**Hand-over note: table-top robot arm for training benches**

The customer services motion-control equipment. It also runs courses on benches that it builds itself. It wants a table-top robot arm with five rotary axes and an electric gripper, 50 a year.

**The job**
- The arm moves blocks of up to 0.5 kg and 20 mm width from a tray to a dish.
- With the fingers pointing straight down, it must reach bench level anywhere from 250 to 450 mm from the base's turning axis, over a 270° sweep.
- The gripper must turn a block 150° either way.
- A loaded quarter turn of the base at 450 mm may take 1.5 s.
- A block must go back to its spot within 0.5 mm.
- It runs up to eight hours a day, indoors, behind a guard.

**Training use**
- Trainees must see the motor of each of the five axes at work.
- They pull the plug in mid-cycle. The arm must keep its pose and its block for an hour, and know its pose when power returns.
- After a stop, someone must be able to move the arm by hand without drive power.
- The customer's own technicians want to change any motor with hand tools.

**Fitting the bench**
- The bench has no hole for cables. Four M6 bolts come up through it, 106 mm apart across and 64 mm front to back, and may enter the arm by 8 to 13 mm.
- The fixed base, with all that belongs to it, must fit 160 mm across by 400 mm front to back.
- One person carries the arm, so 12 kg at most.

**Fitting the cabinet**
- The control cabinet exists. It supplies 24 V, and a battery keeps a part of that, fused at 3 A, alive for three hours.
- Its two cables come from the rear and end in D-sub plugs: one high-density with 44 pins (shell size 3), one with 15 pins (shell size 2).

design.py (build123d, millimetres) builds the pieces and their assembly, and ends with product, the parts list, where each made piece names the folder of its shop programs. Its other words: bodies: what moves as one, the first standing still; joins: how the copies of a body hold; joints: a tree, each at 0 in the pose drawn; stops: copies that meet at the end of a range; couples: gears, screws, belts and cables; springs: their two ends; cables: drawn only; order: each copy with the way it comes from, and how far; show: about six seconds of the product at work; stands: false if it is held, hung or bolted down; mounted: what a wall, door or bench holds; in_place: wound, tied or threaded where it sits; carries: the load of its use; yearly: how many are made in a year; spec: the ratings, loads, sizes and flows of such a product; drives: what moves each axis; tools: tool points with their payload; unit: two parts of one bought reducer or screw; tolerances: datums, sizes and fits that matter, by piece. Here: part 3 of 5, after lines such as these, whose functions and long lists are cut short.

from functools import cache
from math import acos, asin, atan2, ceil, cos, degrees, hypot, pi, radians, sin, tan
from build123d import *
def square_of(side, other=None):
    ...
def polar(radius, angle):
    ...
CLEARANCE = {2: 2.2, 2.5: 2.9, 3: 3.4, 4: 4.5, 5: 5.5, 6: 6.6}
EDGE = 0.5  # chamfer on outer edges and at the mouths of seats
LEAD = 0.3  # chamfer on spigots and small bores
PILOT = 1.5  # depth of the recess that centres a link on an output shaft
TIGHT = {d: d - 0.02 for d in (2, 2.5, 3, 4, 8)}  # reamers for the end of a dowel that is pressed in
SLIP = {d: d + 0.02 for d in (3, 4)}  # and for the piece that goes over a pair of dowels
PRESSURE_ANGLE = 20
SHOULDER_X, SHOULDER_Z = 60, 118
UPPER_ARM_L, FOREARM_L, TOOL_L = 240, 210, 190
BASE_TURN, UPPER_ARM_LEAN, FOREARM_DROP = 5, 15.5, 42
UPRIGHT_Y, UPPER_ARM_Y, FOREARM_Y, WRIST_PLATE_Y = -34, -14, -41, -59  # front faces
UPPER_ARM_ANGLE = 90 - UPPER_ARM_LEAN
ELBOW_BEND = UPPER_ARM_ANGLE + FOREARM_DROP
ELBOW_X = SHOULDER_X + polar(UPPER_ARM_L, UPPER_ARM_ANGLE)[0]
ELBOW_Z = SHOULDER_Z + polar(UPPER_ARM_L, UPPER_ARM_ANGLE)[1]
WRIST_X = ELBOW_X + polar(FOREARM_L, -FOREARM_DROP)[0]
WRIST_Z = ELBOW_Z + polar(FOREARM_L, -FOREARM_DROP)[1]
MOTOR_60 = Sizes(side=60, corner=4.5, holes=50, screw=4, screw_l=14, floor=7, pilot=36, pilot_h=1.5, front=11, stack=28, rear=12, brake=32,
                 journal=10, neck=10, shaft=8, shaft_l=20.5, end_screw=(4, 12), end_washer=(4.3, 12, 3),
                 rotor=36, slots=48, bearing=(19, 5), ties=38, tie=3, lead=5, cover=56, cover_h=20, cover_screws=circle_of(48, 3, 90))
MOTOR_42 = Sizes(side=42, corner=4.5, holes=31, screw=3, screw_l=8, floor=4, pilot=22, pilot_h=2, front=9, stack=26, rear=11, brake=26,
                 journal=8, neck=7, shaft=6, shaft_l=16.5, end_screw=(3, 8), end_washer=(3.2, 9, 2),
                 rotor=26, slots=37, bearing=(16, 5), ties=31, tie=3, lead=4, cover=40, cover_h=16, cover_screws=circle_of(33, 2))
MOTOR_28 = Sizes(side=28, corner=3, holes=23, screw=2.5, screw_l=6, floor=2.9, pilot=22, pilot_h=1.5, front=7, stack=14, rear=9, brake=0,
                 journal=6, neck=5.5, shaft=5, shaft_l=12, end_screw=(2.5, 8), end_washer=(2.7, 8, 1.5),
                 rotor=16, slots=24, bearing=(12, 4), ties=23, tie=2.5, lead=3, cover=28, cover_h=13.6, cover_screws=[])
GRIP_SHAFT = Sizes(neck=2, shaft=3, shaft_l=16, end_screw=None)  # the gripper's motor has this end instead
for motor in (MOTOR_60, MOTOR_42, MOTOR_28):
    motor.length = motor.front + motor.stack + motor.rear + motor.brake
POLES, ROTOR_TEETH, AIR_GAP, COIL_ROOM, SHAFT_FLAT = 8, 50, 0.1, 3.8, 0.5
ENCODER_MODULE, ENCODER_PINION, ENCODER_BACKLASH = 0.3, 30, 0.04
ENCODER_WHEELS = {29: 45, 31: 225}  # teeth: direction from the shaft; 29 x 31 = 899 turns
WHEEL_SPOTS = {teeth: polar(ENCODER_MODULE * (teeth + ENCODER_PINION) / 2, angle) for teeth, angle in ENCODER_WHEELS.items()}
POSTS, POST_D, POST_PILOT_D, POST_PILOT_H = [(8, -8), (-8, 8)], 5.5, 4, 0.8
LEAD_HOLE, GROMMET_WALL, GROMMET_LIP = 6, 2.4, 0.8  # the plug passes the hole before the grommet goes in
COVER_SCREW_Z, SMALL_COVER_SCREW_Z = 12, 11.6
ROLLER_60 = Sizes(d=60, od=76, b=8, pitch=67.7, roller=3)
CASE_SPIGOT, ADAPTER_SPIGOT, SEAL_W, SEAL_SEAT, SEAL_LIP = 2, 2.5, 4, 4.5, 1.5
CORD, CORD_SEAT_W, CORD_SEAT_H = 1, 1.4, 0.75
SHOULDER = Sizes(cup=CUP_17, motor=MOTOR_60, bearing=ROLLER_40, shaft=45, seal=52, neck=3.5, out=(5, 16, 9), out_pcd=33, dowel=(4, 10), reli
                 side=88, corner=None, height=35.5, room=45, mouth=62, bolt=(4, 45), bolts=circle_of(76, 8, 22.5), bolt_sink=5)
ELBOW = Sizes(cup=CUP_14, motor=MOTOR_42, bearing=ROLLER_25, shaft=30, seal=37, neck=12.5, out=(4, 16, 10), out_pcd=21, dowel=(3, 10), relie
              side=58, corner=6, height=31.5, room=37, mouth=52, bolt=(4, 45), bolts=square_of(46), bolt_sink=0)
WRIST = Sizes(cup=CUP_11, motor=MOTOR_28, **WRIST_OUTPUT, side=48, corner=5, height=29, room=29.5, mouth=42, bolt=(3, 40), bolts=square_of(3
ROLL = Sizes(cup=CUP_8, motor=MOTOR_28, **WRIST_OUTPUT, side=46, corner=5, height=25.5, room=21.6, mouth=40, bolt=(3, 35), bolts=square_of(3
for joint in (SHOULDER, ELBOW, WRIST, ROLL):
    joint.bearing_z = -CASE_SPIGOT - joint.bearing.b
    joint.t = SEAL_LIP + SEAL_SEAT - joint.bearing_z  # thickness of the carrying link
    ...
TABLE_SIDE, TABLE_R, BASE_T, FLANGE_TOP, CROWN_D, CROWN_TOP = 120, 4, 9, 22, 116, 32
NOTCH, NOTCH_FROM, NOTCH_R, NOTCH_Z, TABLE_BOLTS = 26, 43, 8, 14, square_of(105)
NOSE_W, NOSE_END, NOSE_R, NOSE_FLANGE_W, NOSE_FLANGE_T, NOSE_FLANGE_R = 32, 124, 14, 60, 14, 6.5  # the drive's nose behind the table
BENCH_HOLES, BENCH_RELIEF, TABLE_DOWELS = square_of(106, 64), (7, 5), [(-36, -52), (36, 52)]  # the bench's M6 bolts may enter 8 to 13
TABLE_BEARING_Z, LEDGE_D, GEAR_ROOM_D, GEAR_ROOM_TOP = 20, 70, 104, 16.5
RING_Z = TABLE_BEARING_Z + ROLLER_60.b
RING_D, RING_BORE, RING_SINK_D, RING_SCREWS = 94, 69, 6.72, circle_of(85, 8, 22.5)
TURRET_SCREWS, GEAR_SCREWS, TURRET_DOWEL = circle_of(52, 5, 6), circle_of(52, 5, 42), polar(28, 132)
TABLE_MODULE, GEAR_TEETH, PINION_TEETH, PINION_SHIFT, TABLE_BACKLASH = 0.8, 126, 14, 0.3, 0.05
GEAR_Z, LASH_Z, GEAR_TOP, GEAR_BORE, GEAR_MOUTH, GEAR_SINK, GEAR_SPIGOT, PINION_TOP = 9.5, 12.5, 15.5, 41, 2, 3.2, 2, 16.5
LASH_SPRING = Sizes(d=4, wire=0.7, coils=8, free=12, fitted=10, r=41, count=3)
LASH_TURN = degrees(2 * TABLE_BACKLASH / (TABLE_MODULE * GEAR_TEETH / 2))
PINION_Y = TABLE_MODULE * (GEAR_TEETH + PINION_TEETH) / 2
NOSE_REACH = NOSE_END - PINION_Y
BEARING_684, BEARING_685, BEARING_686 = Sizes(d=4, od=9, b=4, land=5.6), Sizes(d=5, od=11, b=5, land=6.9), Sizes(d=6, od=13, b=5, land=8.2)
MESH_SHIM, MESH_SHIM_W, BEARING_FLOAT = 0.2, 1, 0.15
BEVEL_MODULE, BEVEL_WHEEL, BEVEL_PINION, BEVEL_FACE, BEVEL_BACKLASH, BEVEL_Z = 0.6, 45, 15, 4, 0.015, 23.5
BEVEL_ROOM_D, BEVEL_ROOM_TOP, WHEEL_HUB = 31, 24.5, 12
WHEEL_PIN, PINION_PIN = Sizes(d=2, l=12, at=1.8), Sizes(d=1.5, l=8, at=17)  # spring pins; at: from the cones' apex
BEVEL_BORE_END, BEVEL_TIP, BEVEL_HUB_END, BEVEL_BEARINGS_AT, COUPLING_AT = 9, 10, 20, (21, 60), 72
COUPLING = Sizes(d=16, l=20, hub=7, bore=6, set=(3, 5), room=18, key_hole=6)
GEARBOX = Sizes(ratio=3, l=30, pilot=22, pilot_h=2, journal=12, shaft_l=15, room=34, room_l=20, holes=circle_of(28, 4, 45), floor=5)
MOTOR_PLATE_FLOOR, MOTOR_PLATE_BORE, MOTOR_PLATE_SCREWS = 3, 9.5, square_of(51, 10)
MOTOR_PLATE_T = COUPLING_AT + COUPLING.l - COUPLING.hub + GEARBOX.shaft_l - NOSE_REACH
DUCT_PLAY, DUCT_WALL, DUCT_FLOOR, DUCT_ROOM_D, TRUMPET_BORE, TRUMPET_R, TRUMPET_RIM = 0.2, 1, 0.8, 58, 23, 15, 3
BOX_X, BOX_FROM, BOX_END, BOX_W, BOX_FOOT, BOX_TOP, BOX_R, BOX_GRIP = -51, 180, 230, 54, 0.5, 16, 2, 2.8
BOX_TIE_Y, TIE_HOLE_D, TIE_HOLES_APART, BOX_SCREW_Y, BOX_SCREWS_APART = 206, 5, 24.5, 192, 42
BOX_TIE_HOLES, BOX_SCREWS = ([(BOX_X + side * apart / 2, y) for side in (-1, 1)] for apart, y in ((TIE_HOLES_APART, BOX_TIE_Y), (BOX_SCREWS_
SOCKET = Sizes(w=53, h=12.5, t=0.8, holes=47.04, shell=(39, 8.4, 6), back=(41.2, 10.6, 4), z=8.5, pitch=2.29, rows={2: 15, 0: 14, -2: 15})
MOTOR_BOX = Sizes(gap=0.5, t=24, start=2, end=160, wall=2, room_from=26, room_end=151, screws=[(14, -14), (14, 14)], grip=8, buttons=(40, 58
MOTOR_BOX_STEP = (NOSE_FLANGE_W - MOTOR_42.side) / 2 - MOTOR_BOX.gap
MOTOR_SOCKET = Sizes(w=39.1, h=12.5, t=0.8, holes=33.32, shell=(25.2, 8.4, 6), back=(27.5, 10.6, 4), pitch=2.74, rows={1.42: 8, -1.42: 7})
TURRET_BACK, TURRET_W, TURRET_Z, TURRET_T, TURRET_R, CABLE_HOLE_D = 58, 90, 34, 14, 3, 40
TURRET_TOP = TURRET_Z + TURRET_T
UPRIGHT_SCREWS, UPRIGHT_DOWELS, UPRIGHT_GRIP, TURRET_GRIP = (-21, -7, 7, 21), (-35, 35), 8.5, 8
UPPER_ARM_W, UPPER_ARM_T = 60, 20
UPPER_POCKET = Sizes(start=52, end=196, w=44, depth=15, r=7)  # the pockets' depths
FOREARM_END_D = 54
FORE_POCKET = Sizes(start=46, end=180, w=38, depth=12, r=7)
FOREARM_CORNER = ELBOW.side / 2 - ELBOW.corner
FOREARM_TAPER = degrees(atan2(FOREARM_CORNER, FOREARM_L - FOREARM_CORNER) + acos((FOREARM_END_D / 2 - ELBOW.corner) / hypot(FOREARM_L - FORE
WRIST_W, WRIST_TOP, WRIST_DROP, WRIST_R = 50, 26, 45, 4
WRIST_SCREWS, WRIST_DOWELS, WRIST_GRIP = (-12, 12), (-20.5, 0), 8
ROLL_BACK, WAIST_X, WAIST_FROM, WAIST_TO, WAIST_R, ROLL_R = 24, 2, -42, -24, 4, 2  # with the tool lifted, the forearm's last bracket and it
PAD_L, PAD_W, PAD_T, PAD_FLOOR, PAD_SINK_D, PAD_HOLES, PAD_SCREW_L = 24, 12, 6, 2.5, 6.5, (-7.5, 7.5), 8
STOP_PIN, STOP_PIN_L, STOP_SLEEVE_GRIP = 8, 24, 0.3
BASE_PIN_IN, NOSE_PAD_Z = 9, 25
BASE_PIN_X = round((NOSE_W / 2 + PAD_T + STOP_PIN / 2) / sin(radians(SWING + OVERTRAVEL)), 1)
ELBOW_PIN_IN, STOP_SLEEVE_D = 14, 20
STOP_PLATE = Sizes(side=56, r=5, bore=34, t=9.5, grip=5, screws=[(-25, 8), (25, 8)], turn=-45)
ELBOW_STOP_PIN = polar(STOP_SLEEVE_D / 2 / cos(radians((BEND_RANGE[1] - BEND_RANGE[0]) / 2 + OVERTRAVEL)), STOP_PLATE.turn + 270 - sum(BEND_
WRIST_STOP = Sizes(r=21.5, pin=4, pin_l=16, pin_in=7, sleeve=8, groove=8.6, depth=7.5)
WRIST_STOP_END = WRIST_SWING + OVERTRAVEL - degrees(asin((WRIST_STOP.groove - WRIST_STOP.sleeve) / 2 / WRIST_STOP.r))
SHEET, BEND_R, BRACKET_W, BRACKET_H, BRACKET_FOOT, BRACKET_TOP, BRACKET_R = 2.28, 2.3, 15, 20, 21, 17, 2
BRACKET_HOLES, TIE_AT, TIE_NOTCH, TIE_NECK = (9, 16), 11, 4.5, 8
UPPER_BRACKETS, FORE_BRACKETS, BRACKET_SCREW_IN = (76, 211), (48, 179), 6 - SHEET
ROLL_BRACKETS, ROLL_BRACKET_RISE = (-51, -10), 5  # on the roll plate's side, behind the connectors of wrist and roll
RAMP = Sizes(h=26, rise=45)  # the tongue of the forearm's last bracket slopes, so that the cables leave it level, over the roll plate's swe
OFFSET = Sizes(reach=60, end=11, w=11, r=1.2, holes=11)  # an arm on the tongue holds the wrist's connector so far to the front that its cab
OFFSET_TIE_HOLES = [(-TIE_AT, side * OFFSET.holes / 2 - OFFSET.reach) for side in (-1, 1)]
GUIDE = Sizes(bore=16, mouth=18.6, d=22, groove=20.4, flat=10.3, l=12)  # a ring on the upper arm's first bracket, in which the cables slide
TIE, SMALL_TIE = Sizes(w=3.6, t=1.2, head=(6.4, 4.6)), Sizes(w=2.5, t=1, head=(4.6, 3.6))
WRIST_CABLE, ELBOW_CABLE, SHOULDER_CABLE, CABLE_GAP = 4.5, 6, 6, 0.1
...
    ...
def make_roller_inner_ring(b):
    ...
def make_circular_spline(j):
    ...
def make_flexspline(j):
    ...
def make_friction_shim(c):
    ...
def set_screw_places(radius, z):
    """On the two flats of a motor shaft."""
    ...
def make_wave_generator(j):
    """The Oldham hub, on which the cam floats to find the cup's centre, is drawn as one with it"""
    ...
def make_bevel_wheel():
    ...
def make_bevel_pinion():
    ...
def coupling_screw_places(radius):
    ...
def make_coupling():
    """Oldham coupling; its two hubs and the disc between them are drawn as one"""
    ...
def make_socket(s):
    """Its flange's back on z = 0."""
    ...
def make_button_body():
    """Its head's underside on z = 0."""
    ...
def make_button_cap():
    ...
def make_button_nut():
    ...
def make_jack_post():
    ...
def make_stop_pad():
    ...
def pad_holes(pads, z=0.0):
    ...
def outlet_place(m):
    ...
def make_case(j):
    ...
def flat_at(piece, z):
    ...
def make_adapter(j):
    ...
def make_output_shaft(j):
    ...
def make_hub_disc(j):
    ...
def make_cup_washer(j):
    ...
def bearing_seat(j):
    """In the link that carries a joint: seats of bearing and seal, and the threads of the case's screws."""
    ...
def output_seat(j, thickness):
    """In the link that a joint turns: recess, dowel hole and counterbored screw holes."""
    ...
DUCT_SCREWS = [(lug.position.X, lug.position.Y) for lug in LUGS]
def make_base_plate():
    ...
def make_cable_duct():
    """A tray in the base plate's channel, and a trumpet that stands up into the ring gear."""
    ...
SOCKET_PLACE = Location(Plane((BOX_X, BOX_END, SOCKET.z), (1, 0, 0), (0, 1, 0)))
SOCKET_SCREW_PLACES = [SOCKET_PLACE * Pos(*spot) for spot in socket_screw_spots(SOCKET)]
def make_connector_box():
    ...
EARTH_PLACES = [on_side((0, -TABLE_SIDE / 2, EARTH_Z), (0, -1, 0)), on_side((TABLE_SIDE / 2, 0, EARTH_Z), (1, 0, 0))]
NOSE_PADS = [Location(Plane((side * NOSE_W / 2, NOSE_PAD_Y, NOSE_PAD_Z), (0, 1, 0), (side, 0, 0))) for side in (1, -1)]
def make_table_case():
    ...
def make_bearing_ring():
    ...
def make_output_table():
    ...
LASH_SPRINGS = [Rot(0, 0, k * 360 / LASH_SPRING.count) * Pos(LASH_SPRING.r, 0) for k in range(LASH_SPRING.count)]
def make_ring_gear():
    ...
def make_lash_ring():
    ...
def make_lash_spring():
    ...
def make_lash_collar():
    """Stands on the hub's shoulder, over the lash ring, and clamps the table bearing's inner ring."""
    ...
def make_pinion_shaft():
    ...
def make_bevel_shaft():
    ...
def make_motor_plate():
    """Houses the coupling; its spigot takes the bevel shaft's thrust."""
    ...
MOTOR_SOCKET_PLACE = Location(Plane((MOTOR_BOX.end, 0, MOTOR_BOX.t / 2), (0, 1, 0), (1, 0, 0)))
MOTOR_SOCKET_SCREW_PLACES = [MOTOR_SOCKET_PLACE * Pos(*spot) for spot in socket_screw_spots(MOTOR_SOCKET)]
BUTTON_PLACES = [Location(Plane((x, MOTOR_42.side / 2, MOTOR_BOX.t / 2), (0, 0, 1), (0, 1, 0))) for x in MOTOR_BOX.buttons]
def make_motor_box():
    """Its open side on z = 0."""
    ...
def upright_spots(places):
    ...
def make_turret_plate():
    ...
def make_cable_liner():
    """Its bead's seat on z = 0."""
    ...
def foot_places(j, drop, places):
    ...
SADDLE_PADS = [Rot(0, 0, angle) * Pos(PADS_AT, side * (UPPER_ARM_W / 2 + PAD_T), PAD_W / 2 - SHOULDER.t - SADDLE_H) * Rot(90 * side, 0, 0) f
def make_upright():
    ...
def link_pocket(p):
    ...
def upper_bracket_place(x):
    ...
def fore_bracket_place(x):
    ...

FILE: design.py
def roll_bracket_place(y):
    return Pos(WRIST_W / 2, y, ROLL_BRACKET_RISE) * Rot(0, 90, 0)


ROLL_BRACKET_HOLES = [roll_bracket_place(y) * Pos(hole, 0) for y in ROLL_BRACKETS for hole in BRACKET_HOLES]
HOLDER_HOLES = [roll_bracket_place(HOLDER.y) * Pos(hole, 0) for hole in BRACKET_HOLES]
UPPER_BRACKET_HOLES = [upper_bracket_place(x) * Pos(hole, 0) for x in UPPER_BRACKETS for hole in BRACKET_HOLES]
FORE_BRACKET_HOLES = [fore_bracket_place(x) * Pos(hole, 0) for x in FORE_BRACKETS for hole in BRACKET_HOLES]


def make_upper_arm():
    with BuildPart() as arm:
        with BuildSketch():
            with Locations((UPPER_ARM_L / 2, 0)):
                SlotCenterToCenter(UPPER_ARM_L, UPPER_ARM_W)
        extrude(amount=-UPPER_ARM_T)
        extrude(link_pocket(UPPER_POCKET), -UPPER_POCKET.depth, mode=Mode.SUBTRACT)
        chamfer(flat_at(arm, 0).edges() + flat_at(arm, -UPPER_ARM_T).edges(), EDGE)
        output_seat(SHOULDER, UPPER_ARM_T)
        with Locations((UPPER_ARM_L, 0)):
            output_seat(ELBOW, UPPER_ARM_T)
            with Locations(ELBOW_STOP_PIN):
                reamed(TIGHT[STOP_PIN], ELBOW_PIN_IN)
        with Locations(*UPPER_BRACKET_HOLES):
            tapped(3, BRACKET_SCREW_IN)
    return arm.part


def make_stop_plate():
    """Half of a square frame; its two stop faces on y = 0, its seat on z = 0."""
    p = STOP_PLATE
    with BuildPart() as plate:
        with BuildSketch():
            RectangleRounded(p.side, p.side, p.r, rotation=45)
            Rectangle(2 * p.side, p.side, align=(Align.CENTER, Align.MAX), mode=Mode.SUBTRACT)
            Circle(p.bore / 2, mode=Mode.SUBTRACT)
        extrude(amount=-p.t)
        break_edges(plate, 0)
        with Locations(*underside(-p.t, p.screws)):
            counterbored(4, p.t - p.grip, p.t)
    return plate.part


STOP_PLATE_PLACE = Rot(0, 0, STOP_PLATE.turn) * Pos(0, 0, -ELBOW.t)
STOP_PLATE_HOLES = [STOP_PLATE_PLACE * place for place in underside(0, STOP_PLATE.screws)]


def wrist_groove():
    with BuildSketch() as groove:
        with BuildLine(mode=Mode.PRIVATE) as track:
            CenterArc((FOREARM_L, 0), WRIST_STOP.r, -WRIST_STOP_END, 2 * WRIST_STOP_END)
        SlotArc(track.edge(), WRIST_STOP.groove)
    return groove.sketch


def make_forearm():
    j = ELBOW
    flank_way = polar(1, 90 - FOREARM_TAPER)
    root = (FOREARM_CORNER + j.corner * flank_way[0], FOREARM_CORNER + j.corner * flank_way[1])
    end = (FOREARM_L + FOREARM_END_D / 2 * flank_way[0], FOREARM_END_D / 2 * flank_way[1])
    with BuildPart() as arm:
        with BuildSketch():
            with BuildLine():
                Line((-j.side / 2, 0), (-j.side / 2, FOREARM_CORNER))
                RadiusArc((-j.side / 2, FOREARM_CORNER), (-FOREARM_CORNER, j.side / 2), j.corner)
                Line((-FOREARM_CORNER, j.side / 2), (FOREARM_CORNER, j.side / 2))
                RadiusArc((FOREARM_CORNER, j.side / 2), root, j.corner)
                Line(root, end)
                RadiusArc(end, (FOREARM_L + FOREARM_END_D / 2, 0), FOREARM_END_D / 2)
                mirror(about=Plane.XZ)
            make_face()
        extrude(amount=j.t, dir=(0, 0, -1))
        extrude(link_pocket(FORE_POCKET), -FORE_POCKET.depth, mode=Mode.SUBTRACT)
        chamfer(flat_at(arm, 0).edges() + flat_at(arm, -j.t).edges(), EDGE)
        bearing_seat(j)
        with Locations((FOREARM_L, 0)):
            output_seat(WRIST, j.t)
        extrude(wrist_groove(), WRIST_STOP.depth, dir=(0, 0, -1), mode=Mode.SUBTRACT)
        with Locations(*STOP_PLATE_HOLES):
            tapped(4, 12 - STOP_PLATE.grip)
        with Locations(*FORE_BRACKET_HOLES):
            tapped(3, BRACKET_SCREW_IN)
    return arm.part


def make_wrist_plate():
    j = WRIST
    with BuildPart() as plate:
        with BuildSketch() as outline:
            with Locations((0, WRIST_TOP)):
                Rectangle(WRIST_W, WRIST_TOP + WRIST_DROP, align=(Align.CENTER, Align.MAX))
            fillet(outline.vertices().group_by(Axis.Y)[-1], WRIST_R)
        extrude(amount=-j.t)
        break_edges(plate, 0, -1)
        bearing_seat(j)
        with Locations(*foot_places(j, WRIST_DROP, WRIST_SCREWS)):
            tapped(4, 16 - WRIST_GRIP)
        with Locations(*foot_places(j, WRIST_DROP, WRIST_DOWELS)):
            reamed(SLIP[3], 5)
        with Locations(*underside(-j.t, [(0, -WRIST_STOP.r)])):
            reamed(TIGHT[WRIST_STOP.pin], WRIST_STOP.pin_in)
    return plate.part


def wrist_spots(places):
    return [(x, WRIST_PLATE_Y + WRIST.t / 2) for x in places]


def make_roll_plate():
    j = ROLL
    with BuildPart() as plate:
        with BuildSketch():
            with Locations((0, (ROLL_BACK + WRIST_PLATE_Y) / 2)):
                RectangleRounded(WRIST_W, ROLL_BACK - WRIST_PLATE_Y, ROLL_R)
            with Locations((WAIST_X, WAIST_FROM)):
                RectangleRounded(WRIST_W, WAIST_TO - WAIST_FROM, WAIST_R, align=Align.MIN, mode=Mode.SUBTRACT)
        extrude(amount=-j.t)
        break_edges(plate, 0, -1)
        bearing_seat(j)
        with Locations(*wrist_spots(WRIST_DOWELS)):
            reamed(TIGHT[3], 5)
        with Locations(*underside(-j.t, wrist_spots(WRIST_SCREWS))):
            counterbored(4, j.t - WRIST_GRIP, j.t)
        with Locations(*ROLL_BRACKET_HOLES):
            tapped(3, BRACKET_SCREW_IN)
        with Locations(*HOLDER_HOLES):
            tapped(3, 8 - HOLDER.t)
    return plate.part


def tongue_place(height, rise):
    """From the plain bracket's tongue to that of one so high, whose upper bend goes so much further."""
    outer = BEND_R + SHEET
    return Pos(-outer, 0, height - outer) * Rot(0, -rise, 0) * Pos(outer, 0, outer - BRACKET_H)


def bracket_strip(height, rise):
    """Foot, web and tongue, with the screw holes."""
    outer, beyond = BEND_R + SHEET, tan(radians(45 + rise / 2))
    knee, hollow = (0, height - outer + outer * beyond), (-SHEET, height - outer + BEND_R * beyond)
    tip = [(tongue_place(height, rise) * Pos(-BRACKET_TOP, 0, z)).position for z in (BRACKET_H, BRACKET_H - SHEET)]
    with BuildPart() as strip:
        with BuildSketch(Plane.XZ) as section:
            Polygon((BRACKET_FOOT, 0), (BRACKET_FOOT, SHEET), (0, SHEET), knee, *[(p.X, p.Z) for p in tip], hollow, (-SHEET, 0), align=None)
            for corners, radius in (([(0, SHEET), hollow], BEND_R), ([knee, (-SHEET, 0)], outer)):
                fillet([section.vertices().sort_by_distance(corner)[0] for corner in corners], radius)
        extrude(amount=BRACKET_W / 2, both=True)
        fillet(strip.edges().filter_by(lambda edge: abs(edge.length - SHEET) < 0.01), BRACKET_R)
        with Locations(*[(x, 0, SHEET) for x in BRACKET_HOLES]):
            sink(CLEARANCE[3], SHEET)
    return strip.part


@cache
def make_cable_bracket(height=BRACKET_H, rise=0):
    strip = bracket_strip(height, rise)
    with BuildPart() as bracket:
        add(strip)
        with Locations(*[tongue_place(height, rise) * Pos(-TIE_AT, side * TIE_NECK, BRACKET_H) for side in (-1, 1)]):
            Box(TIE_NOTCH, TIE_NECK, SHEET, align=DOWN, mode=Mode.SUBTRACT)
    return bracket.part


def make_ramp_bracket():
    return make_cable_bracket(RAMP.h, RAMP.rise)


def offset_tongue():
    """With its arm, from the end of the bend on."""
    o, root, side = OFFSET, -BEND_R - SHEET, BRACKET_W / 2
    with BuildSketch() as tongue:
        inner, *outer = (o.w - BRACKET_TOP, -side), (o.w - BRACKET_TOP, -o.reach - o.end), (-BRACKET_TOP, -o.reach - o.end), (-BRACKET_TOP, side)
        Polygon((root, side), *reversed(outer), inner, (root, -side), align=None)
        for corners, radius in (([inner], o.r), (outer, BRACKET_R)):
            fillet([tongue.vertices().sort_by_distance(corner)[0] for corner in corners], radius)
    return tongue.sketch


def make_offset_bracket():
    strip, tongue = bracket_strip(BRACKET_H, 0), offset_tongue()
    with BuildPart() as bracket:
        add(strip)
        extrude(Pos(0, 0, BRACKET_H) * tongue, SHEET, dir=(0, 0, -1))
        with Locations(*level(BRACKET_H, OFFSET_TIE_HOLES)):
            sink(TIE_NOTCH, SHEET)
    return bracket.part


def make_guide_ring():
    """Its bore flares both ways; a tie in its groove draws its flat onto the bracket."""
    g, groove_w = GUIDE, TIE.w + 0.4
    with BuildPart() as ring:
        with BuildSketch(Plane.XZ):
            with BuildLine():
                Polyline((g.mouth / 2, -g.l / 2), (g.d / 2, -g.l / 2), (g.d / 2, g.l / 2), (g.mouth / 2, g.l / 2))
                ThreePointArc((g.mouth / 2, g.l / 2), (g.bore / 2, 0), (g.mouth / 2, -g.l / 2))
            make_face()
            with Locations((g.d / 2, 0)):
                Rectangle(g.d - g.groove, groove_w, mode=Mode.SUBTRACT)
        revolve(axis=Axis.Z)
        with Locations((0, -g.flat, 0)):
            Box(g.d, g.d, g.l, align=(Align.CENTER, Align.MAX, Align.CENTER), mode=Mode.SUBTRACT)
    return ring.part


# the two ends of the gripper's loop, with z along the cable and y downward
HOLDER_PLACE = Pos(*HOLDER.spot) * Rot(0, 0, HOLDER.turn) * Rot(-90 - LOOP_DIP, 0, 0)
GRIP_PLUG_PLACE = Pos(*GRIP_PLUG_SPOT) * Rot(-90 - LOOP_DIP, 0, 0)

def make_loop_holder():
    """On the roll plate's side; the cables of roll and gripper are tied under its tongue."""
    h = HOLDER
    with BuildPart() as holder:
        with BuildSketch(Plane.YZ.offset(WRIST_W / 2)):
            with Locations((h.y, -h.h / 2 - EDGE)):
                RectangleRounded(BRACKET_W, h.h, BRACKET_R)
        extrude(amount=h.t)
        with BuildSketch(Plane(HOLDER_PLACE * Pos(0, -WRIST_CABLE / 2) * Rot(90, 0, 0))) as tongue:
            with Locations((TAB_W / 2, TAB_TIP / 2)):
                Rectangle(TAB_W, TAB_TIP + h.arm_w, align=Align.MAX)
            fillet(tongue.vertices().group_by(Axis.Y)[-1], BRACKET_R)
        extrude(amount=TAB_T)
        with Locations(HOLDER_PLACE * Pos(TAB_W / 2, -WRIST_CABLE / 2, -TAB_TIP / 2)):
            Box(h.arm + TAB_W / 2, h.t, h.arm_w, align=Align.MAX)
        with Locations(*[hole * Pos(0, 0, h.t) for hole in HOLDER_HOLES]):
            sink(CLEARANCE[3] + 0.2, h.t)
    return holder.part


# ================================================================ gripper
def sleeve_screw_places(across, z):
    return [on_side((x, side * across / 2, z), (0, side, 0)) for side in (-1, 1) for x in SLEEVE_SCREWS]


def band_screw_places(across, z):
    return [on_side((side * across / 2, y, z), (side, 0, 0)) for side in (-1, 1) for y in BAND_SCREWS]


def housing_screw_places(across, z):
    return [on_side((0, side * across / 2, z), (0, side, 0)) for side in (-1, 1)]


def make_tool_adapter():
    with BuildPart() as adapter:
        with BuildSketch():
            RectangleRounded(SLEEVE, SLEEVE, SLEEVE_R)
        extrude(amount=-ADAPTER_RIM)
        with BuildSketch():
            RectangleRounded(SLEEVE_PLUG, SLEEVE_PLUG, 2)
        extrude(amount=-ADAPTER_H)
        break_edges(adapter, 0, -1)
        output_seat(ROLL, ADAPTER_H)
        with Locations(*sleeve_screw_places(SLEEVE_PLUG, -SLEEVE_SCREW_DROP)):
            tapped(3, 5.5)
    return adapter.part


def make_gripper_sleeve():
    """Square tube; its lower end on z = 0."""
    with BuildPart() as sleeve:
        with BuildSketch():
            RectangleRounded(SLEEVE, SLEEVE, SLEEVE_R)
            RectangleRounded(SLEEVE - 2 * SLEEVE_WALL, SLEEVE - 2 * SLEEVE_WALL, SLEEVE_R - SLEEVE_WALL, mode=Mode.SUBTRACT)
        extrude(amount=SLEEVE_L)
        for places, d, _ in sleeve_holes():
            with Locations(*places):
                sink(d, SLEEVE_WALL)
        with Locations((SLEEVE / 2, 0)):
            Box(2 * SLEEVE_WALL, LEAD_SLOT, GRIP_ENCODER_LEAD_Z - GRIP_MOTOR_Z, align=UP, mode=Mode.SUBTRACT)
    return sleeve.part


def sleeve_holes():
    """Places, diameter, and whether they are tapped."""
    wall = lambda y, z: on_side((SLEEVE / 2, y, z - GRIP_MOTOR_Z), (1, 0, 0))
    return [(sleeve_screw_places(SLEEVE, ADAPTER_TOP - SLEEVE_SCREW_DROP - GRIP_MOTOR_Z), CLEARANCE[3], False), (band_screw_places(SLEEVE, GRIP_BAND / 2), 2, True),
            ([wall(y, GUARD_SCREW_Z) for y in GUARD_SCREWS], 2, True), ([wall(0, GRIP_LEAD_Z), wall(0, GRIP_ENCODER_LEAD_Z)], LEAD_HOLE, False)]


def make_gripper_plate():
    m = MOTOR_28
    with BuildPart() as plate:
        with BuildSketch():
            RectangleRounded(GRIP_X, GRIP_Y, GRIP_R)
        extrude(amount=-GRIP_BAND)
        with BuildSketch():
            RectangleRounded(STEP_X, STEP_Y, GRIP_R - HOUSING_WALL)
        extrude(amount=-GRIP_T)
        with BuildSketch():
            RectangleRounded(SLEEVE + SLEEVE_PLAY, SLEEVE + SLEEVE_PLAY, SLEEVE_R)
        extrude(amount=-GRIP_BAND, mode=Mode.SUBTRACT)
        chamfer(flat_at(plate, 0).edges() + flat_at(plate, -GRIP_T).edges(), LEAD)
        with Locations((0, RAIL.y, -GRIP_T), (0, -RAIL.y, -GRIP_T)):
            Box(GRIP_X, RAIL.w + RAIL_PLAY, RAIL_GROOVE, align=UP, mode=Mode.SUBTRACT)
        with Locations(top(-GRIP_BAND)):
            sink(m.pilot, GRIP_T, LEAD)
        with Locations(*underside(-GRIP_T, square_of(m.holes))):
            counterbored(m.screw, GRIP_T - GRIP_BAND - m.floor, GRIP_T - GRIP_BAND)
        with Locations(*underside(-GRIP_T, RAIL_HOLES)):
            sink(2, GRIP_T - GRIP_BAND)
        with Locations(*band_screw_places(GRIP_X, -GRIP_BAND / 2)):
            sink(CLEARANCE[2], (GRIP_X - SLEEVE) / 2)
        with Locations(*housing_screw_places(STEP_Y, -GRIP_BAND - HOUSING_SCREW_DROP)):
            tapped(3, 4.5)
    return plate.part


def make_gripper_housing():
    with BuildPart() as housing:
        with BuildSketch():
            RectangleRounded(GRIP_X, GRIP_Y, GRIP_R)
        extrude(amount=-HOUSING_H)
        break_edges(housing, 0, size=LEAD)
        with BuildSketch():
            RectangleRounded(GRIP_X - 2 * HOUSING_WALL, GRIP_Y - 2 * HOUSING_WALL, GRIP_R - HOUSING_WALL)
        extrude(amount=HOUSING_FLOOR - HOUSING_H, mode=Mode.SUBTRACT)
        with BuildSketch(Plane.XY.offset(-HOUSING_H)):
            with Locations((SLOT_X, SEAT_Y), (-SLOT_X, -SEAT_Y)):
                RectangleRounded(SEAT_W + STROKE, SEAT_L + 2 * SLOT_PLAY, SEAT_R)
        extrude(amount=HOUSING_FLOOR, mode=Mode.SUBTRACT)
        with Locations(*housing_screw_places(GRIP_Y, -HOUSING_SCREW_DROP)):
            sink(CLEARANCE[3], HOUSING_WALL)
    return housing.part


def gripper_pinion_profile():
    """Its hub lies on the motor shaft's shoulder."""
    bore, tip, seat = GRIP_SHAFT.shaft / 2, tip_radius(GRIP_MODULE, GRIP_TEETH, GRIP_SHIFT), -GRIP_SHAFT.neck
    return [(bore, GRIP_TEETH_END), (tip, GRIP_TEETH_END), (tip, -GRIP_HUB_TO), (GRIP_HUB_D / 2, -GRIP_HUB_TO), (GRIP_HUB_D / 2, seat, LEAD), (bore, seat, LEAD)]


GRIP_SET_SCREW_PLACE = on_side((GRIP_HUB_D / 2, 0, -GRIP_SCREW_AT), (1, 0, 0))


def make_gripper_pinion():
    with BuildPart() as pinion:
        revolve(half_section(gripper_pinion_profile()), Axis.Z)
        add(Pos(0, 0, GRIP_TEETH_TOP) * make_ring(GRIP_NECK_D, GRIP_HUB_D, -GRIP_HUB_TO - GRIP_TEETH_TOP), mode=Mode.SUBTRACT)
        with Locations(GRIP_SET_SCREW_PLACE):
            sink(2, GRIP_HUB_D / 2)
        cut_teeth(GRIP_MODULE, GRIP_TEETH, GRIP_SHIFT, GRIP_BACKLASH, GRIP_TEETH_END, GRIP_TEETH_TOP)
    return pinion.part


def rack_outline():
    with BuildSketch() as outline:
        with Locations((RACK_FROM, RACK_BACK)):
            Rectangle(RACK_TO - RACK_FROM, RACK_LINE + GRIP_MODULE - RACK_BACK, align=Align.MIN)
        fillet(outline.vertices().group_by(Axis.Y)[0], SEAT_R)
    return outline.sketch


@cache
def make_rack():
    """The front one as it stands, the carriage's face on z = 0."""
    m, slope = GRIP_MODULE, tan(radians(PRESSURE_ANGLE))
    half = (pi * m / 2 + GRIP_BACKLASH) / 2
    with BuildPart() as rack:
        extrude(rack_outline(), -RACK_T)
        with BuildSketch():
            with Locations((SEAT_X, SEAT_Y)):
                RectangleRounded(SEAT_W, SEAT_L, SEAT_R)
        extrude(amount=-SEAT_H)
        with Locations((CARRIAGE_X, RACK_BACK + RACK_LIP_T / 2)):
            Box(RAIL.steel_l, RACK_LIP_T, RACK_LIP_H, align=UP)
        with Locations(*RACK_HOLES):
            sink(CLEARANCE[2], RACK_T)
        with Locations(*FINGER_SCREWS):
            sink(3, SEAT_H)
        with BuildSketch():
            with Locations(*[(k * pi * m, RACK_LINE) for k in RACK_GAPS]):
                Polygon(*[(side * (half + y * slope), y) for side, y in ((-1, -1.25 * m), (1, -1.25 * m), (1, 1.1 * m), (-1, 1.1 * m))], align=None)
        extrude(amount=-RACK_T, mode=Mode.SUBTRACT)
    return rack.part


def finger_outline():
    back = SEAT_Y - SEAT_L / 2
    with BuildSketch(Plane.YZ.offset(FINGER_FACE)) as outline:
        Polygon((back, HEEL_H), (back, -ROOT_H), (-BLADE_W / 2, -ROOT_H), (-BLADE_W / 2, -BLADE_L + 2), (-TIP_W / 2, -BLADE_L), (-TIP_W / 2, -FINGER_L),
                (TIP_W / 2, -FINGER_L), (TIP_W / 2, -BLADE_L), (BLADE_W / 2, -BLADE_L + 2), (BLADE_W / 2, HEEL_H), align=None)
        fillet(outline.vertices().sort_by_distance((-BLADE_W / 2, -ROOT_H))[0], 1.2)
    return outline.sketch


@cache
def make_finger():
    """The right one as it stands, its seat on z = 0."""
    with BuildPart() as finger:
        extrude(finger_outline(), ROOT_TO - FINGER_FACE, dir=(1, 0, 0))
        with Locations((RACK_TO, 0, 0)):
            Box(RACK_TO, GRIP_Y, HEEL_H, align=(Align.MAX, Align.CENTER, Align.MIN), mode=Mode.SUBTRACT)
        for thickness, z in ((BLADE_T, -ROOT_H), (TIP_T, -BLADE_L)):
            with Locations((FINGER_FACE + thickness, 0, z)):
                Box(ROOT_TO, 2 * BLADE_W, FINGER_L, align=(Align.MIN, Align.CENTER, Align.MAX), mode=Mode.SUBTRACT)
        with Locations(*FINGER_SCREWS):
            sink(CLEARANCE[3], ROOT_H)
    return finger.part


def make_lead_guard():
    """Turns the gripper's leads backward and carries their connector; its back on x = 0."""
    with BuildPart() as guard:
        Box(GUARD_OUT, GUARD_W, GUARD_H, align=(Align.MIN, Align.CENTER, Align.MIN))
        fillet(guard.edges().filter_by(Axis.Y).group_by(Axis.X)[-1].sort_by(Axis.Z)[0], 4)
        with Locations((0, 0, GUARD_H / 2)):
            Box(GUARD_EAR, 2 * GUARD_SCREWS[1] + 6, 7, align=(Align.MIN, Align.CENTER, Align.CENTER))
        with BuildSketch(Plane.XZ) as channel:
            with Locations((0, GUARD_WALL)):
                Rectangle(GUARD_OUT - GUARD_WALL, GUARD_H, align=Align.MIN)
            fillet(channel.vertices().sort_by_distance((GUARD_OUT, 0))[0], 4 - GUARD_WALL)
        extrude(amount=GUARD_W / 2 - GUARD_WALL, both=True, mode=Mode.SUBTRACT)
        foot, head = GRIP_TOP + TONGUE_PLAY - GUARD_Z, GRIP_LEAD_Z - LEAD_HOLE / 2 - GROMMET_LIP - TONGUE_PLAY - GUARD_Z
        with BuildSketch(Plane.XZ):  # the tongue that closes the sleeve's slot
            Polygon((-SLEEVE_WALL, foot), (0, foot), (0, 0), (GUARD_WALL, 0), (GUARD_WALL, head), (-SLEEVE_WALL, head), align=None)
        extrude(amount=LEAD_SLOT / 2 - TONGUE_PLAY, both=True)
        with Locations((GUARD_EAR, GUARD_W / 2, GRIP_LEAD_Z - GUARD_Z - GRIP_LEAD)):  # the leads' way to the connector
            Box(GUARD_OUT - GUARD_WALL - GUARD_EAR, GUARD_WALL, GUARD_H, align=(Align.MIN, Align.MAX, Align.MIN), mode=Mode.SUBTRACT)
        for tip, thickness in ((0, TAB_T), (TAB_TIP, 2 * TAB_T)):  # the shelf, thicker behind the tie
            with Locations(GRIP_PLUG_PLACE * Pos(0, SMALL_PLUG[1] / 2, SMALL_PLUG[2] / 2 - SHELF_L)):
                Box(TAB_W, thickness, SHELF_L - tip, align=(Align.CENTER, Align.MIN, Align.MIN))
        with Locations(*guard_screw_places()):
            sink(CLEARANCE[2] + 0.2, GUARD_EAR)
    return guard.part


def guard_screw_places():
    return [on_side((GUARD_EAR, y, GUARD_H / 2), (1, 0, 0)) for y in GUARD_SCREWS]


# ================================================================ places
def facing(x, y, z, angle):
    """A link's frame: its front face toward the viewer."""
    return Pos(x, y, z) * Rot(90, 0, 0) * Rot(0, 0, angle)


BASE_AT = Rot(0, 0, BASE_TURN)
UPPER_ARM_AT = facing(SHOULDER_X, UPPER_ARM_Y, SHOULDER_Z, UPPER_ARM_ANGLE)
TOOL_AT = Pos(WRIST_X, 0, WRIST_Z)
# the carrying link's frame, the driven link's angle to it, and the way the motor's leads point
for joint, frame, driven, leads in ((SHOULDER, facing(SHOULDER_X, UPRIGHT_Y, SHOULDER_Z, 0), UPPER_ARM_ANGLE, 0), (ELBOW, facing(ELBOW_X, FOREARM_Y, ELBOW_Z, -FOREARM_DROP), ELBOW_BEND, 90),
                                    (WRIST, facing(WRIST_X, WRIST_PLATE_Y, WRIST_Z, 0), -FOREARM_DROP, 180), (ROLL, TOOL_AT * Pos(0, 0, -WRIST_DROP), 0, 0)):
    joint.at, joint.out_at = frame, frame * Rot(0, 0, driven)
    joint.wave_at = frame * Pos(0, 0, joint.spline_z) * Rot(0, 0, leads)
    joint.motor_at = frame * Pos(0, 0, joint.motor_z) * Rot(0, 0, leads)
LASH_RING_AT = Rot(0, 0, LASH_TURN)
LASH_SPRINGS_AT = [place * Pos(0, -LASH_SPRING.fitted / 2, LASH_Z) * Rot(-90, 0, 0) for place in LASH_SPRINGS]
PINION_ANGLE = meshing(LASH_TURN / 2 - BASE_TURN, GEAR_TEETH, 90, PINION_TEETH)
PINION_AT = BASE_AT * Pos(0, PINION_Y) * Rot(0, 0, PINION_ANGLE)
BEVEL_WHEEL_AT = PINION_AT * Pos(0, 0, BEVEL_Z) * Rot(180, 0, 0)
NOSE_AT = BASE_AT * Pos(0, PINION_Y, BEVEL_Z) * Rot(-90, 0, 0)
BEVEL_SHAFT_AT = NOSE_AT * Rot(0, 0, (180 - (90 - PINION_ANGLE) * BEVEL_WHEEL / BEVEL_PINION) % (360 / BEVEL_PINION) - 180 / BEVEL_PINION - 90)
MOTOR_PLATE_AT = NOSE_AT * Pos(0, 0, NOSE_REACH)
BASE_MOTOR_AT = MOTOR_PLATE_AT * Pos(0, 0, MOTOR_PLATE_T + GEARBOX.l) * Rot(0, 0, -90)
MOTOR_BOX_AT = BASE_AT * Location(Plane((MOTOR_42.side / 2 + MOTOR_BOX.gap, NOSE_END, BEVEL_Z), (0, 1, 0), (1, 0, 0)))
JACK_POSTS_AT = [BASE_AT * place for place in SOCKET_SCREW_PLACES] + [MOTOR_BOX_AT * place for place in MOTOR_SOCKET_SCREW_PLACES]
BUTTONS_AT = [MOTOR_BOX_AT * place for place in BUTTON_PLACES]
CARRIER_AT = BEVEL_SHAFT_AT * Pos(0, 0, NOSE_REACH + MOTOR_PLATE_T + GEARBOX.l)
COUPLING_PLACE = BEVEL_SHAFT_AT * Pos(0, 0, COUPLING_AT)
GRIP_MOTOR_AT = TOOL_AT * Pos(0, 0, GRIP_MOTOR_Z) * Rot(0, 0, -90)
SMALL_MOTORS_AT = [WRIST.motor_at, ROLL.motor_at, GRIP_MOTOR_AT]
ENCODERS_AT = [place * Pos(0, 0, m.length) for place, m in ((BASE_MOTOR_AT, MOTOR_42), (SHOULDER.motor_at, MOTOR_60), (ELBOW.motor_at, MOTOR_42), *[(p, MOTOR_28) for p in SMALL_MOTORS_AT])]
GEARS_AT = {ENCODER_PINION: Location(), **{teeth: Pos(*WHEEL_SPOTS[teeth]) * Rot(0, 0, meshing(0, ENCODER_PINION, way, teeth)) for teeth, way in ENCODER_WHEELS.items()}}
COVER_SCREWS_AT = [at * place for at, m in zip(ENCODERS_AT, (MOTOR_42, MOTOR_60, MOTOR_42, *[MOTOR_28] * 3))
                   for place in (level(COVER_SCREW_Z, m.cover_screws) or level(SMALL_COVER_SCREW_Z, POSTS))]
GROMMETS_AT = [at * outlet_place(m) for at, m in zip(ENCODERS_AT, (MOTOR_42, MOTOR_60, MOTOR_42))]
GRIP_GROMMETS_AT = [TOOL_AT * Pos(0, 0, GRIP_MOTOR_Z) * p for p in sleeve_holes()[-1][0]]
JAWS_AT = [TOOL_AT, TOOL_AT * Rot(0, 0, 180)]
GUARD_AT = TOOL_AT * Pos(SLEEVE / 2, 0, GUARD_Z)
BRACKETS_AT = [UPPER_ARM_AT * upper_bracket_place(x) for x in UPPER_BRACKETS] + [ELBOW.at * fore_bracket_place(x) for x in FORE_BRACKETS] + [ROLL.at * roll_bracket_place(y) for y in ROLL_BRACKETS]
TONGUES_AT = [*BRACKETS_AT[:3], BRACKETS_AT[3] * tongue_place(RAMP.h, RAMP.rise), BRACKETS_AT[4] * Pos(0, -OFFSET.reach), BRACKETS_AT[5]]
STOP_PADS_AT = [SHOULDER.at * p for p in SADDLE_PADS] + [BASE_AT * p for p in NOSE_PADS]
ELBOW_PIN_AT = UPPER_ARM_AT * Pos(UPPER_ARM_L, 0) * Pos(*ELBOW_STOP_PIN)
BASE_PIN_AT = underside(TURRET_Z, [(BASE_PIN_X, 0)])[0]
WRIST_PIN_AT = WRIST.at * underside(-WRIST.t, [(0, -WRIST_STOP.r)])[0]
STOP_PLATE_AT = ELBOW.at * STOP_PLATE_PLACE
# in-line connectors, with z toward the cable from the base
ELBOW_PLUG_AT = Pos(41, -122, 336) * Rot(0, 36, 0)
SMALL_PLUGS_AT = [*[at * Location(Plane((PLUG_TIE_AT - TIE_AT, 0, BRACKET_H + SMALL_PLUG[1] / 2), (0, 1, 0), (-1, 0, 0))) for at in TONGUES_AT[4:]], GUARD_AT * GRIP_PLUG_PLACE]
SHOULDER_PLUG_AT = SHOULDER.motor_at * Pos(0, -(MOTOR_60.side + MOTOR_PLUG[1]) / 2, SHOULDER_PLUG_Z) * Rot(0, 180, 0)


def along_cable(spot, climb):
    """A tie's frame on a cable that runs in the arm's plane."""
    run, rise = polar(1, climb)
    return Location(Plane(spot, (0, 1, 0), (run, 0, rise)))


# ties, with z along their cables
BRACKET_TIES_AT = [at * Pos(-TIE_AT, 0, 0) * Location(Plane.YZ) for at in TONGUES_AT]
BUNDLE_TIE_AT = along_cable((209, -33, 336), -50)
LEAD_TIE_AT = along_cable((17, -140, 115), -90)
ELBOW_TIE_AT, SHOULDER_TIE_AT = (j.motor_at * Pos(0, 0, z) for j, z in zip((ELBOW, SHOULDER), MOTOR_TIE_Z))
HOLDER_TIE_AT = ROLL.at * HOLDER_PLACE
BOX_TIE_AT = BASE_AT * Pos(BOX_X, BOX_TIE_Y, 0) * Rot(90, 0, 0)


def bearing_places(m):
    return [Pos(0, 0, m.front - m.bearing[1]), Pos(0, 0, m.front + m.stack)]


def spring_place(m):
    return Pos(0, 0, m.front + m.stack + m.bearing[1])


def motor_screw_places(m):
    return level(m.floor, square_of(m.holes)) if m is MOTOR_60 else underside(-m.floor, square_of(m.holes))


def wave_screw_places(j):
    return set_screw_places(j.motor.shaft / 2 - SHAFT_FLAT + j.cup.set[1], j.cup.w + j.cup.p / 2)


def end_place(j):
    """Of the washer and the screw that draw a wave generator against its shaft's shoulder."""
    return j.wave_at * Pos(0, 0, -j.motor.end_washer[2])


if __name__ == "__main__":
    assembly = Compound(children=[
        BASE_AT * make_base_plate(),  # Base plate-1
        BASE_AT * make_cable_duct(),  # Cable duct-1
        *[BASE_AT * p * make_countersunk_screw(3, 8) for p in underside(DUCT_PLAY, DUCT_SCREWS)],  # Duct screw
        BASE_AT * make_connector_box(),  # Connector box-1
        *[BASE_AT * p * make_cap_screw(4, 10) for p in level(BASE_T + BOX_GRIP, BOX_SCREWS)],  # Box screw
        BASE_AT * SOCKET_PLACE * make_socket(SOCKET),  # Base socket-1
        *[at * Pos(0, 0, SOCKET.t) * make_jack_post() for at in JACK_POSTS_AT],  # Socket screw
        *[BASE_AT * p * make_dowel(4, 10) for p in level(BASE_T - 5, TABLE_DOWELS)],  # Table dowel
        BASE_AT * make_table_case(),  # Table case-1
        *[BASE_AT * p * make_cap_screw(5, 12) for p in level(NOTCH_Z, TABLE_BOLTS)],  # Table bolt
        *[BASE_AT * p * make_button_screw(4, 6) for p in EARTH_PLACES],  # Earth screw
        Pos(0, 0, TABLE_BEARING_Z) * make_roller_outer_ring(ROLLER_60),  # Table bearing outer ring-1
        Pos(0, 0, TABLE_BEARING_Z) * make_roller_inner_ring(ROLLER_60),  # Table bearing inner ring-1
        BASE_AT * Pos(0, 0, RING_Z) * make_bearing_ring(),  # Bearing clamp ring-1
        *[BASE_AT * p * make_countersunk_screw(3, 10) for p in level(CROWN_TOP, RING_SCREWS)],  # Clamp ring screw
        Location() * make_output_table(),  # Output table-1
        Location() * make_ring_gear(),  # Ring gear-1
        *[p * make_cap_screw(3, 12) for p in underside(GEAR_Z + GEAR_SINK, GEAR_SCREWS)],  # Ring gear screw
        LASH_RING_AT * make_lash_ring(),  # Lash ring-1
        *[at * make_lash_spring() for at in LASH_SPRINGS_AT],  # Lash spring
        Location() * make_lash_collar(),  # Lash collar-1
        PINION_AT * make_pinion_shaft(),  # Pinion shaft-1
        *[PINION_AT * Pos(0, 0, z) * make_ball_bearing_outer(BEARING_684) for z in (BASE_T - BEARING_684.b, BEVEL_ROOM_TOP)],  # Pinion bearing outer ring
        *[PINION_AT * Pos(0, 0, z) * make_ball_bearing_inner(BEARING_684) for z in (BASE_T - BEARING_684.b, BEVEL_ROOM_TOP)],  # Pinion bearing inner ring
        BASE_AT * Pos(0, PINION_Y, BASE_T - BEARING_684.b - MESH_SHIM) * make_mesh_shim(BEARING_684),  # Pinion shim-1
        BEVEL_WHEEL_AT * make_bevel_wheel(),  # Bevel wheel-1
        BEVEL_WHEEL_AT * crosswise(WHEEL_PIN.at) * make_spring_pin(WHEEL_PIN),  # Bevel wheel pin-1
        BEVEL_SHAFT_AT * make_bevel_pinion(),  # Bevel pinion-1
        BEVEL_SHAFT_AT * crosswise(PINION_PIN.at) * make_spring_pin(PINION_PIN),  # Bevel pinion pin-1
        BEVEL_SHAFT_AT * make_bevel_shaft(),  # Bevel shaft-1
        NOSE_AT * Pos(0, 0, BEVEL_BEARINGS_AT[0]) * make_ball_bearing_outer(BEARING_685),  # Nose bearing outer ring-1
        NOSE_AT * Pos(0, 0, BEVEL_BEARINGS_AT[0]) * make_ball_bearing_inner(BEARING_685),  # Nose bearing inner ring-1
        NOSE_AT * Pos(0, 0, BEVEL_BEARINGS_AT[1]) * make_ball_bearing_outer(BEARING_686),  # Bevel bearing outer ring-1
        NOSE_AT * Pos(0, 0, BEVEL_BEARINGS_AT[1]) * make_ball_bearing_inner(BEARING_686),  # Bevel bearing inner ring-1
        NOSE_AT * Pos(0, 0, BEVEL_BEARINGS_AT[1] + BEARING_686.b) * make_mesh_shim(BEARING_686),  # Bevel shim-1
        COUPLING_PLACE * make_coupling(),  # Coupling-1
        *[COUPLING_PLACE * p * make_set_screw(*COUPLING.set) for p in coupling_screw_places(COUPLING.bore / 2 - SHAFT_FLAT + COUPLING.set[1])],  # Bevel set screw
        MOTOR_PLATE_AT * make_motor_plate(),  # Motor plate-1
        *[MOTOR_PLATE_AT * p * make_cap_screw(4, 40) for p in level(MOTOR_PLATE_T, MOTOR_PLATE_SCREWS)],  # Motor plate screw
        *[MOTOR_PLATE_AT * p * make_cap_screw(3, 10) for p in underside(MOTOR_PLATE_T - GEARBOX.floor, GEARBOX.holes)],  # Base motor screw
        MOTOR_BOX_AT * make_motor_box(),  # Motor box-1
        *[MOTOR_BOX_AT * p * make_cap_screw(4, 16) for p in level(MOTOR_BOX_STEP + MOTOR_BOX.grip, MOTOR_BOX.screws)],  # Motor box screw

        MOTOR_BOX_AT * MOTOR_SOCKET_PLACE * make_socket(MOTOR_SOCKET),  # Base motor socket-1
        *[at * make_button_body() for at in BUTTONS_AT],  # Release button body
        *[at * make_button_cap() for at in BUTTONS_AT],  # Release button cap
        *[at * make_button_nut() for at in BUTTONS_AT],  # Release button nut

        Pos(0, 0, TURRET_Z) * make_turret_plate(),  # Turret plate-1
        *[p * make_cap_screw(4, 16) for p in level(TURRET_Z + PILOT + TURRET_GRIP, TURRET_SCREWS)],  # Turret screw
        Pos(*TURRET_DOWEL, TURRET_Z + PILOT - 4) * make_dowel(3, 8),  # Turret dowel-1
        Pos(0, 0, TURRET_TOP) * make_cable_liner(),  # Cable liner-1
        SHOULDER.at * make_upright(),  # Shoulder upright-1
        *[p * make_cap_screw(5, 20) for p in underside(TURRET_TOP - UPRIGHT_GRIP, upright_spots(UPRIGHT_SCREWS))],  # Upright screw
        *[p * make_dowel(4, 12) for p in level(TURRET_TOP - 6, upright_spots(UPRIGHT_DOWELS))],  # Upright dowel
        UPPER_ARM_AT * make_upper_arm(),  # Upper arm-1
        ELBOW.at * make_forearm(),  # Forearm-1
        WRIST.at * make_wrist_plate(),  # Wrist plate-1
        ROLL.at * make_roll_plate(),  # Roll plate-1
        *[ROLL.at * p * make_cap_screw(4, 16) for p in underside(-WRIST_GRIP, wrist_spots(WRIST_SCREWS))],  # Roll plate screw
        *[ROLL.at * p * make_dowel(3, 10) for p in level(-5, wrist_spots(WRIST_DOWELS))],  # Roll plate dowel
        *[at * make_stop_pad() for at in STOP_PADS_AT],  # Stop pad
        *[at * make_button_screw(3, PAD_SCREW_L) for at in pad_holes(STOP_PADS_AT, PAD_FLOOR)],  # Pad screw
        *[at * Pos(0, 0, -depth) * make_dowel(STOP_PIN, STOP_PIN_L) for at, depth in ((ELBOW_PIN_AT, ELBOW_PIN_IN), (BASE_PIN_AT, BASE_PIN_IN))],  # Stop pin
        ELBOW_PIN_AT * make_ring(STOP_PIN - STOP_SLEEVE_GRIP, STOP_SLEEVE_D, STOP_PIN_L - ELBOW_PIN_IN),  # Stop sleeve-1
        STOP_PLATE_AT * make_stop_plate(),  # Stop plate-1
        *[STOP_PLATE_AT * p * make_cap_screw(4, 12) for p in underside(-STOP_PLATE.grip, STOP_PLATE.screws)],  # Stop screw
        WRIST_PIN_AT * Pos(0, 0, -WRIST_STOP.pin_in) * make_dowel(WRIST_STOP.pin, WRIST_STOP.pin_l),  # Wrist stop pin-1
        WRIST_PIN_AT * make_ring(WRIST_STOP.pin - STOP_SLEEVE_GRIP, WRIST_STOP.sleeve, WRIST_STOP.pin_l - WRIST_STOP.pin_in),  # Wrist stop sleeve-1

        SHOULDER.at * Pos(0, 0, SHOULDER.bearing_z - SEAL_SEAT) * make_lip_seal(SHOULDER.shaft, SHOULDER.seal),  # Shoulder lip seal-1
        SHOULDER.at * Pos(0, 0, SHOULDER.bearing_z) * make_roller_outer_ring(SHOULDER.bearing),  # Shoulder bearing outer ring-1
        SHOULDER.at * Pos(0, 0, SHOULDER.bearing_z) * make_roller_inner_ring(SHOULDER.bearing),  # Shoulder bearing inner ring-1
        SHOULDER.out_at * make_output_shaft(SHOULDER),  # Shoulder output shaft-1
        SHOULDER.out_at * Pos(*SHOULDER.dowel_spot, SHOULDER.out_z - SHOULDER.dowel[1] / 2) * make_dowel(*SHOULDER.dowel),  # Shoulder output dowel-1
        *[SHOULDER.out_at * p * make_cap_screw(*SHOULDER.out[:2]) for p in underside(SHOULDER.out_z - SHOULDER.out[2], SHOULDER.out_holes)],  # Shoulder output screw
        SHOULDER.out_at * make_hub_disc(SHOULDER),  # Shoulder hub disc-1
        *[SHOULDER.out_at * Pos(0, 0, z) * make_friction_shim(SHOULDER.cup) for z in (SHOULDER.journal_z, SHOULDER.disc_top)],  # Friction shim
        SHOULDER.out_at * Pos(0, 0, SHOULDER.spline_z) * make_flexspline(SHOULDER),  # Shoulder flexspline-1
        SHOULDER.out_at * Pos(0, 0, SHOULDER.washer_z) * make_cup_washer(SHOULDER),  # Shoulder cup washer-1
        *[SHOULDER.out_at * p * make_cap_screw(*SHOULDER.cup.cup_screw) for p in level(SHOULDER.washer_z + SHOULDER.washer, SHOULDER.cup_holes)],  # Shoulder cup screw
        SHOULDER.at * make_case(SHOULDER),  # Shoulder case-1
        SHOULDER.at * Pos(0, 0, SHOULDER.spline_z) * make_circular_spline(SHOULDER),  # Shoulder circular spline-1
        *[SHOULDER.at * p * make_cap_screw(*SHOULDER.cup.screw) for p in level(SHOULDER.spline_z + SHOULDER.cup.w, SHOULDER.spline_holes)],  # Shoulder spline screw
        SHOULDER.wave_at * make_wave_generator(SHOULDER),  # Shoulder wave generator-1
        *[SHOULDER.wave_at * p * make_set_screw(*SHOULDER.cup.set) for p in wave_screw_places(SHOULDER)],  # Shoulder set screw
        end_place(SHOULDER) * make_ring(*SHOULDER.motor.end_washer),  # Shoulder end washer-1
        end_place(SHOULDER) * Rot(180, 0, 0) * make_cap_screw(*SHOULDER.motor.end_screw),  # Shoulder end screw-1
        SHOULDER.at * Pos(0, 0, SHOULDER.height - CORD_SEAT_H / 2) * make_o_ring(SHOULDER),  # Shoulder O-ring-1
        SHOULDER.at * Pos(0, 0, SHOULDER.height) * make_adapter(SHOULDER),  # Shoulder adapter-1
        *[SHOULDER.at * p * make_cap_screw(*SHOULDER.bolt) for p in level(SHOULDER.motor_z - SHOULDER.bolt_sink, SHOULDER.bolts)],  # Shoulder case screw
        *[SHOULDER.motor_at * p * make_cap_screw(SHOULDER.motor.screw, SHOULDER.motor.screw_l) for p in motor_screw_places(SHOULDER.motor)],  # Shoulder motor screw

        ELBOW.at * Pos(0, 0, ELBOW.bearing_z - SEAL_SEAT) * make_lip_seal(ELBOW.shaft, ELBOW.seal),  # Elbow lip seal-1
        ELBOW.at * Pos(0, 0, ELBOW.bearing_z) * make_roller_outer_ring(ELBOW.bearing),  # Elbow bearing outer ring-1
        ELBOW.at * Pos(0, 0, ELBOW.bearing_z) * make_roller_inner_ring(ELBOW.bearing),  # Elbow bearing inner ring-1
        ELBOW.out_at * make_output_shaft(ELBOW),  # Elbow output shaft-1
        ELBOW.out_at * Pos(*ELBOW.dowel_spot, ELBOW.out_z - ELBOW.dowel[1] / 2) * make_dowel(*ELBOW.dowel),  # Elbow output dowel-1
        *[ELBOW.out_at * p * make_cap_screw(*ELBOW.out[:2]) for p in underside(ELBOW.out_z - ELBOW.out[2], ELBOW.out_holes)],  # Elbow output screw
        ELBOW.out_at * make_hub_disc(ELBOW),  # Elbow hub disc-1
        *[ELBOW.out_at * Pos(0, 0, z) * make_friction_shim(ELBOW.cup) for z in (ELBOW.journal_z, ELBOW.disc_top)],  # Elbow friction shim
        ELBOW.out_at * Pos(0, 0, ELBOW.spline_z) * make_flexspline(ELBOW),  # Elbow flexspline-1
        ELBOW.out_at * Pos(0, 0, ELBOW.washer_z) * make_cup_washer(ELBOW),  # Elbow cup washer-1
        *[ELBOW.out_at * p * make_cap_screw(*ELBOW.cup.cup_screw) for p in level(ELBOW.washer_z + ELBOW.washer, ELBOW.cup_holes)],  # Elbow cup screw
        ELBOW.at * make_case(ELBOW),  # Elbow case-1
        ELBOW.at * Pos(0, 0, ELBOW.spline_z) * make_circular_spline(ELBOW),  # Elbow circular spline-1
        *[ELBOW.at * p * make_cap_screw(*ELBOW.cup.screw) for p in level(ELBOW.spline_z + ELBOW.cup.w, ELBOW.spline_holes)],  # Elbow spline screw
        ELBOW.wave_at * make_wave_generator(ELBOW),  # Elbow wave generator-1
        *[ELBOW.wave_at * p * make_set_screw(*ELBOW.cup.set) for p in wave_screw_places(ELBOW)],  # Elbow set screw
        end_place(ELBOW) * make_ring(*ELBOW.motor.end_washer),  # Elbow end washer-1
        end_place(ELBOW) * Rot(180, 0, 0) * make_cap_screw(*ELBOW.motor.end_screw),  # Elbow end screw-1
        ELBOW.at * Pos(0, 0, ELBOW.height - CORD_SEAT_H / 2) * make_o_ring(ELBOW),  # Elbow O-ring-1
        ELBOW.at * Pos(0, 0, ELBOW.height) * make_adapter(ELBOW),  # Elbow adapter-1
        *[ELBOW.at * p * make_cap_screw(*ELBOW.bolt) for p in level(ELBOW.motor_z - ELBOW.bolt_sink, ELBOW.bolts)],  # Elbow case screw
        *[ELBOW.motor_at * p * make_cap_screw(ELBOW.motor.screw, ELBOW.motor.screw_l) for p in motor_screw_places(ELBOW.motor)],  # Elbow motor screw

        WRIST.at * Pos(0, 0, WRIST.bearing_z - SEAL_SEAT) * make_lip_seal(WRIST.shaft, WRIST.seal),  # Wrist lip seal-1
        WRIST.at * Pos(0, 0, WRIST.bearing_z) * make_roller_outer_ring(WRIST.bearing),  # Wrist bearing outer ring-1
        WRIST.at * Pos(0, 0, WRIST.bearing_z) * make_roller_inner_ring(WRIST.bearing),  # Wrist bearing inner ring-1
        WRIST.out_at * make_output_shaft(WRIST),  # Wrist output shaft-1
        WRIST.out_at * Pos(*WRIST.dowel_spot, WRIST.out_z - WRIST.dowel[1] / 2) * make_dowel(*WRIST.dowel),  # Wrist output dowel-1
        *[WRIST.out_at * p * make_cap_screw(*WRIST.out[:2]) for p in underside(WRIST.out_z - WRIST.out[2], WRIST.out_holes)],  # Wrist output screw
        WRIST.out_at * make_hub_disc(WRIST),  # Wrist hub disc-1
        *[WRIST.out_at * Pos(0, 0, z) * make_friction_shim(WRIST.cup) for z in (WRIST.journal_z, WRIST.disc_top)],  # Wrist friction shim
        WRIST.out_at * Pos(0, 0, WRIST.spline_z) * make_flexspline(WRIST),  # Wrist flexspline-1
        WRIST.out_at * Pos(0, 0, WRIST.washer_z) * make_cup_washer(WRIST),  # Wrist cup washer-1
        *[WRIST.out_at * p * make_cap_screw(*WRIST.cup.cup_screw) for p in level(WRIST.washer_z + WRIST.washer, WRIST.cup_holes)],  # Wrist cup screw
        WRIST.at * make_case(WRIST),  # Wrist case-1
        WRIST.at * Pos(0, 0, WRIST.spline_z) * make_circular_spline(WRIST),  # Wrist circular spline-1
        *[WRIST.at * p * make_cap_screw(*WRIST.cup.screw) for p in level(WRIST.spline_z + WRIST.cup.w, WRIST.spline_holes)],  # Wrist spline screw
        WRIST.wave_at * make_wave_generator(WRIST),  # Wrist wave generator-1
        *[WRIST.wave_at * p * make_set_screw(*WRIST.cup.set) for p in wave_screw_places(WRIST)],  # Wrist set screw
        end_place(WRIST) * make_ring(*WRIST.motor.end_washer),  # Wrist end washer-1
        end_place(WRIST) * Rot(180, 0, 0) * make_cap_screw(*WRIST.motor.end_screw),  # Wrist end screw-1
        WRIST.at * Pos(0, 0, WRIST.height - CORD_SEAT_H / 2) * make_o_ring(WRIST),  # Wrist O-ring-1
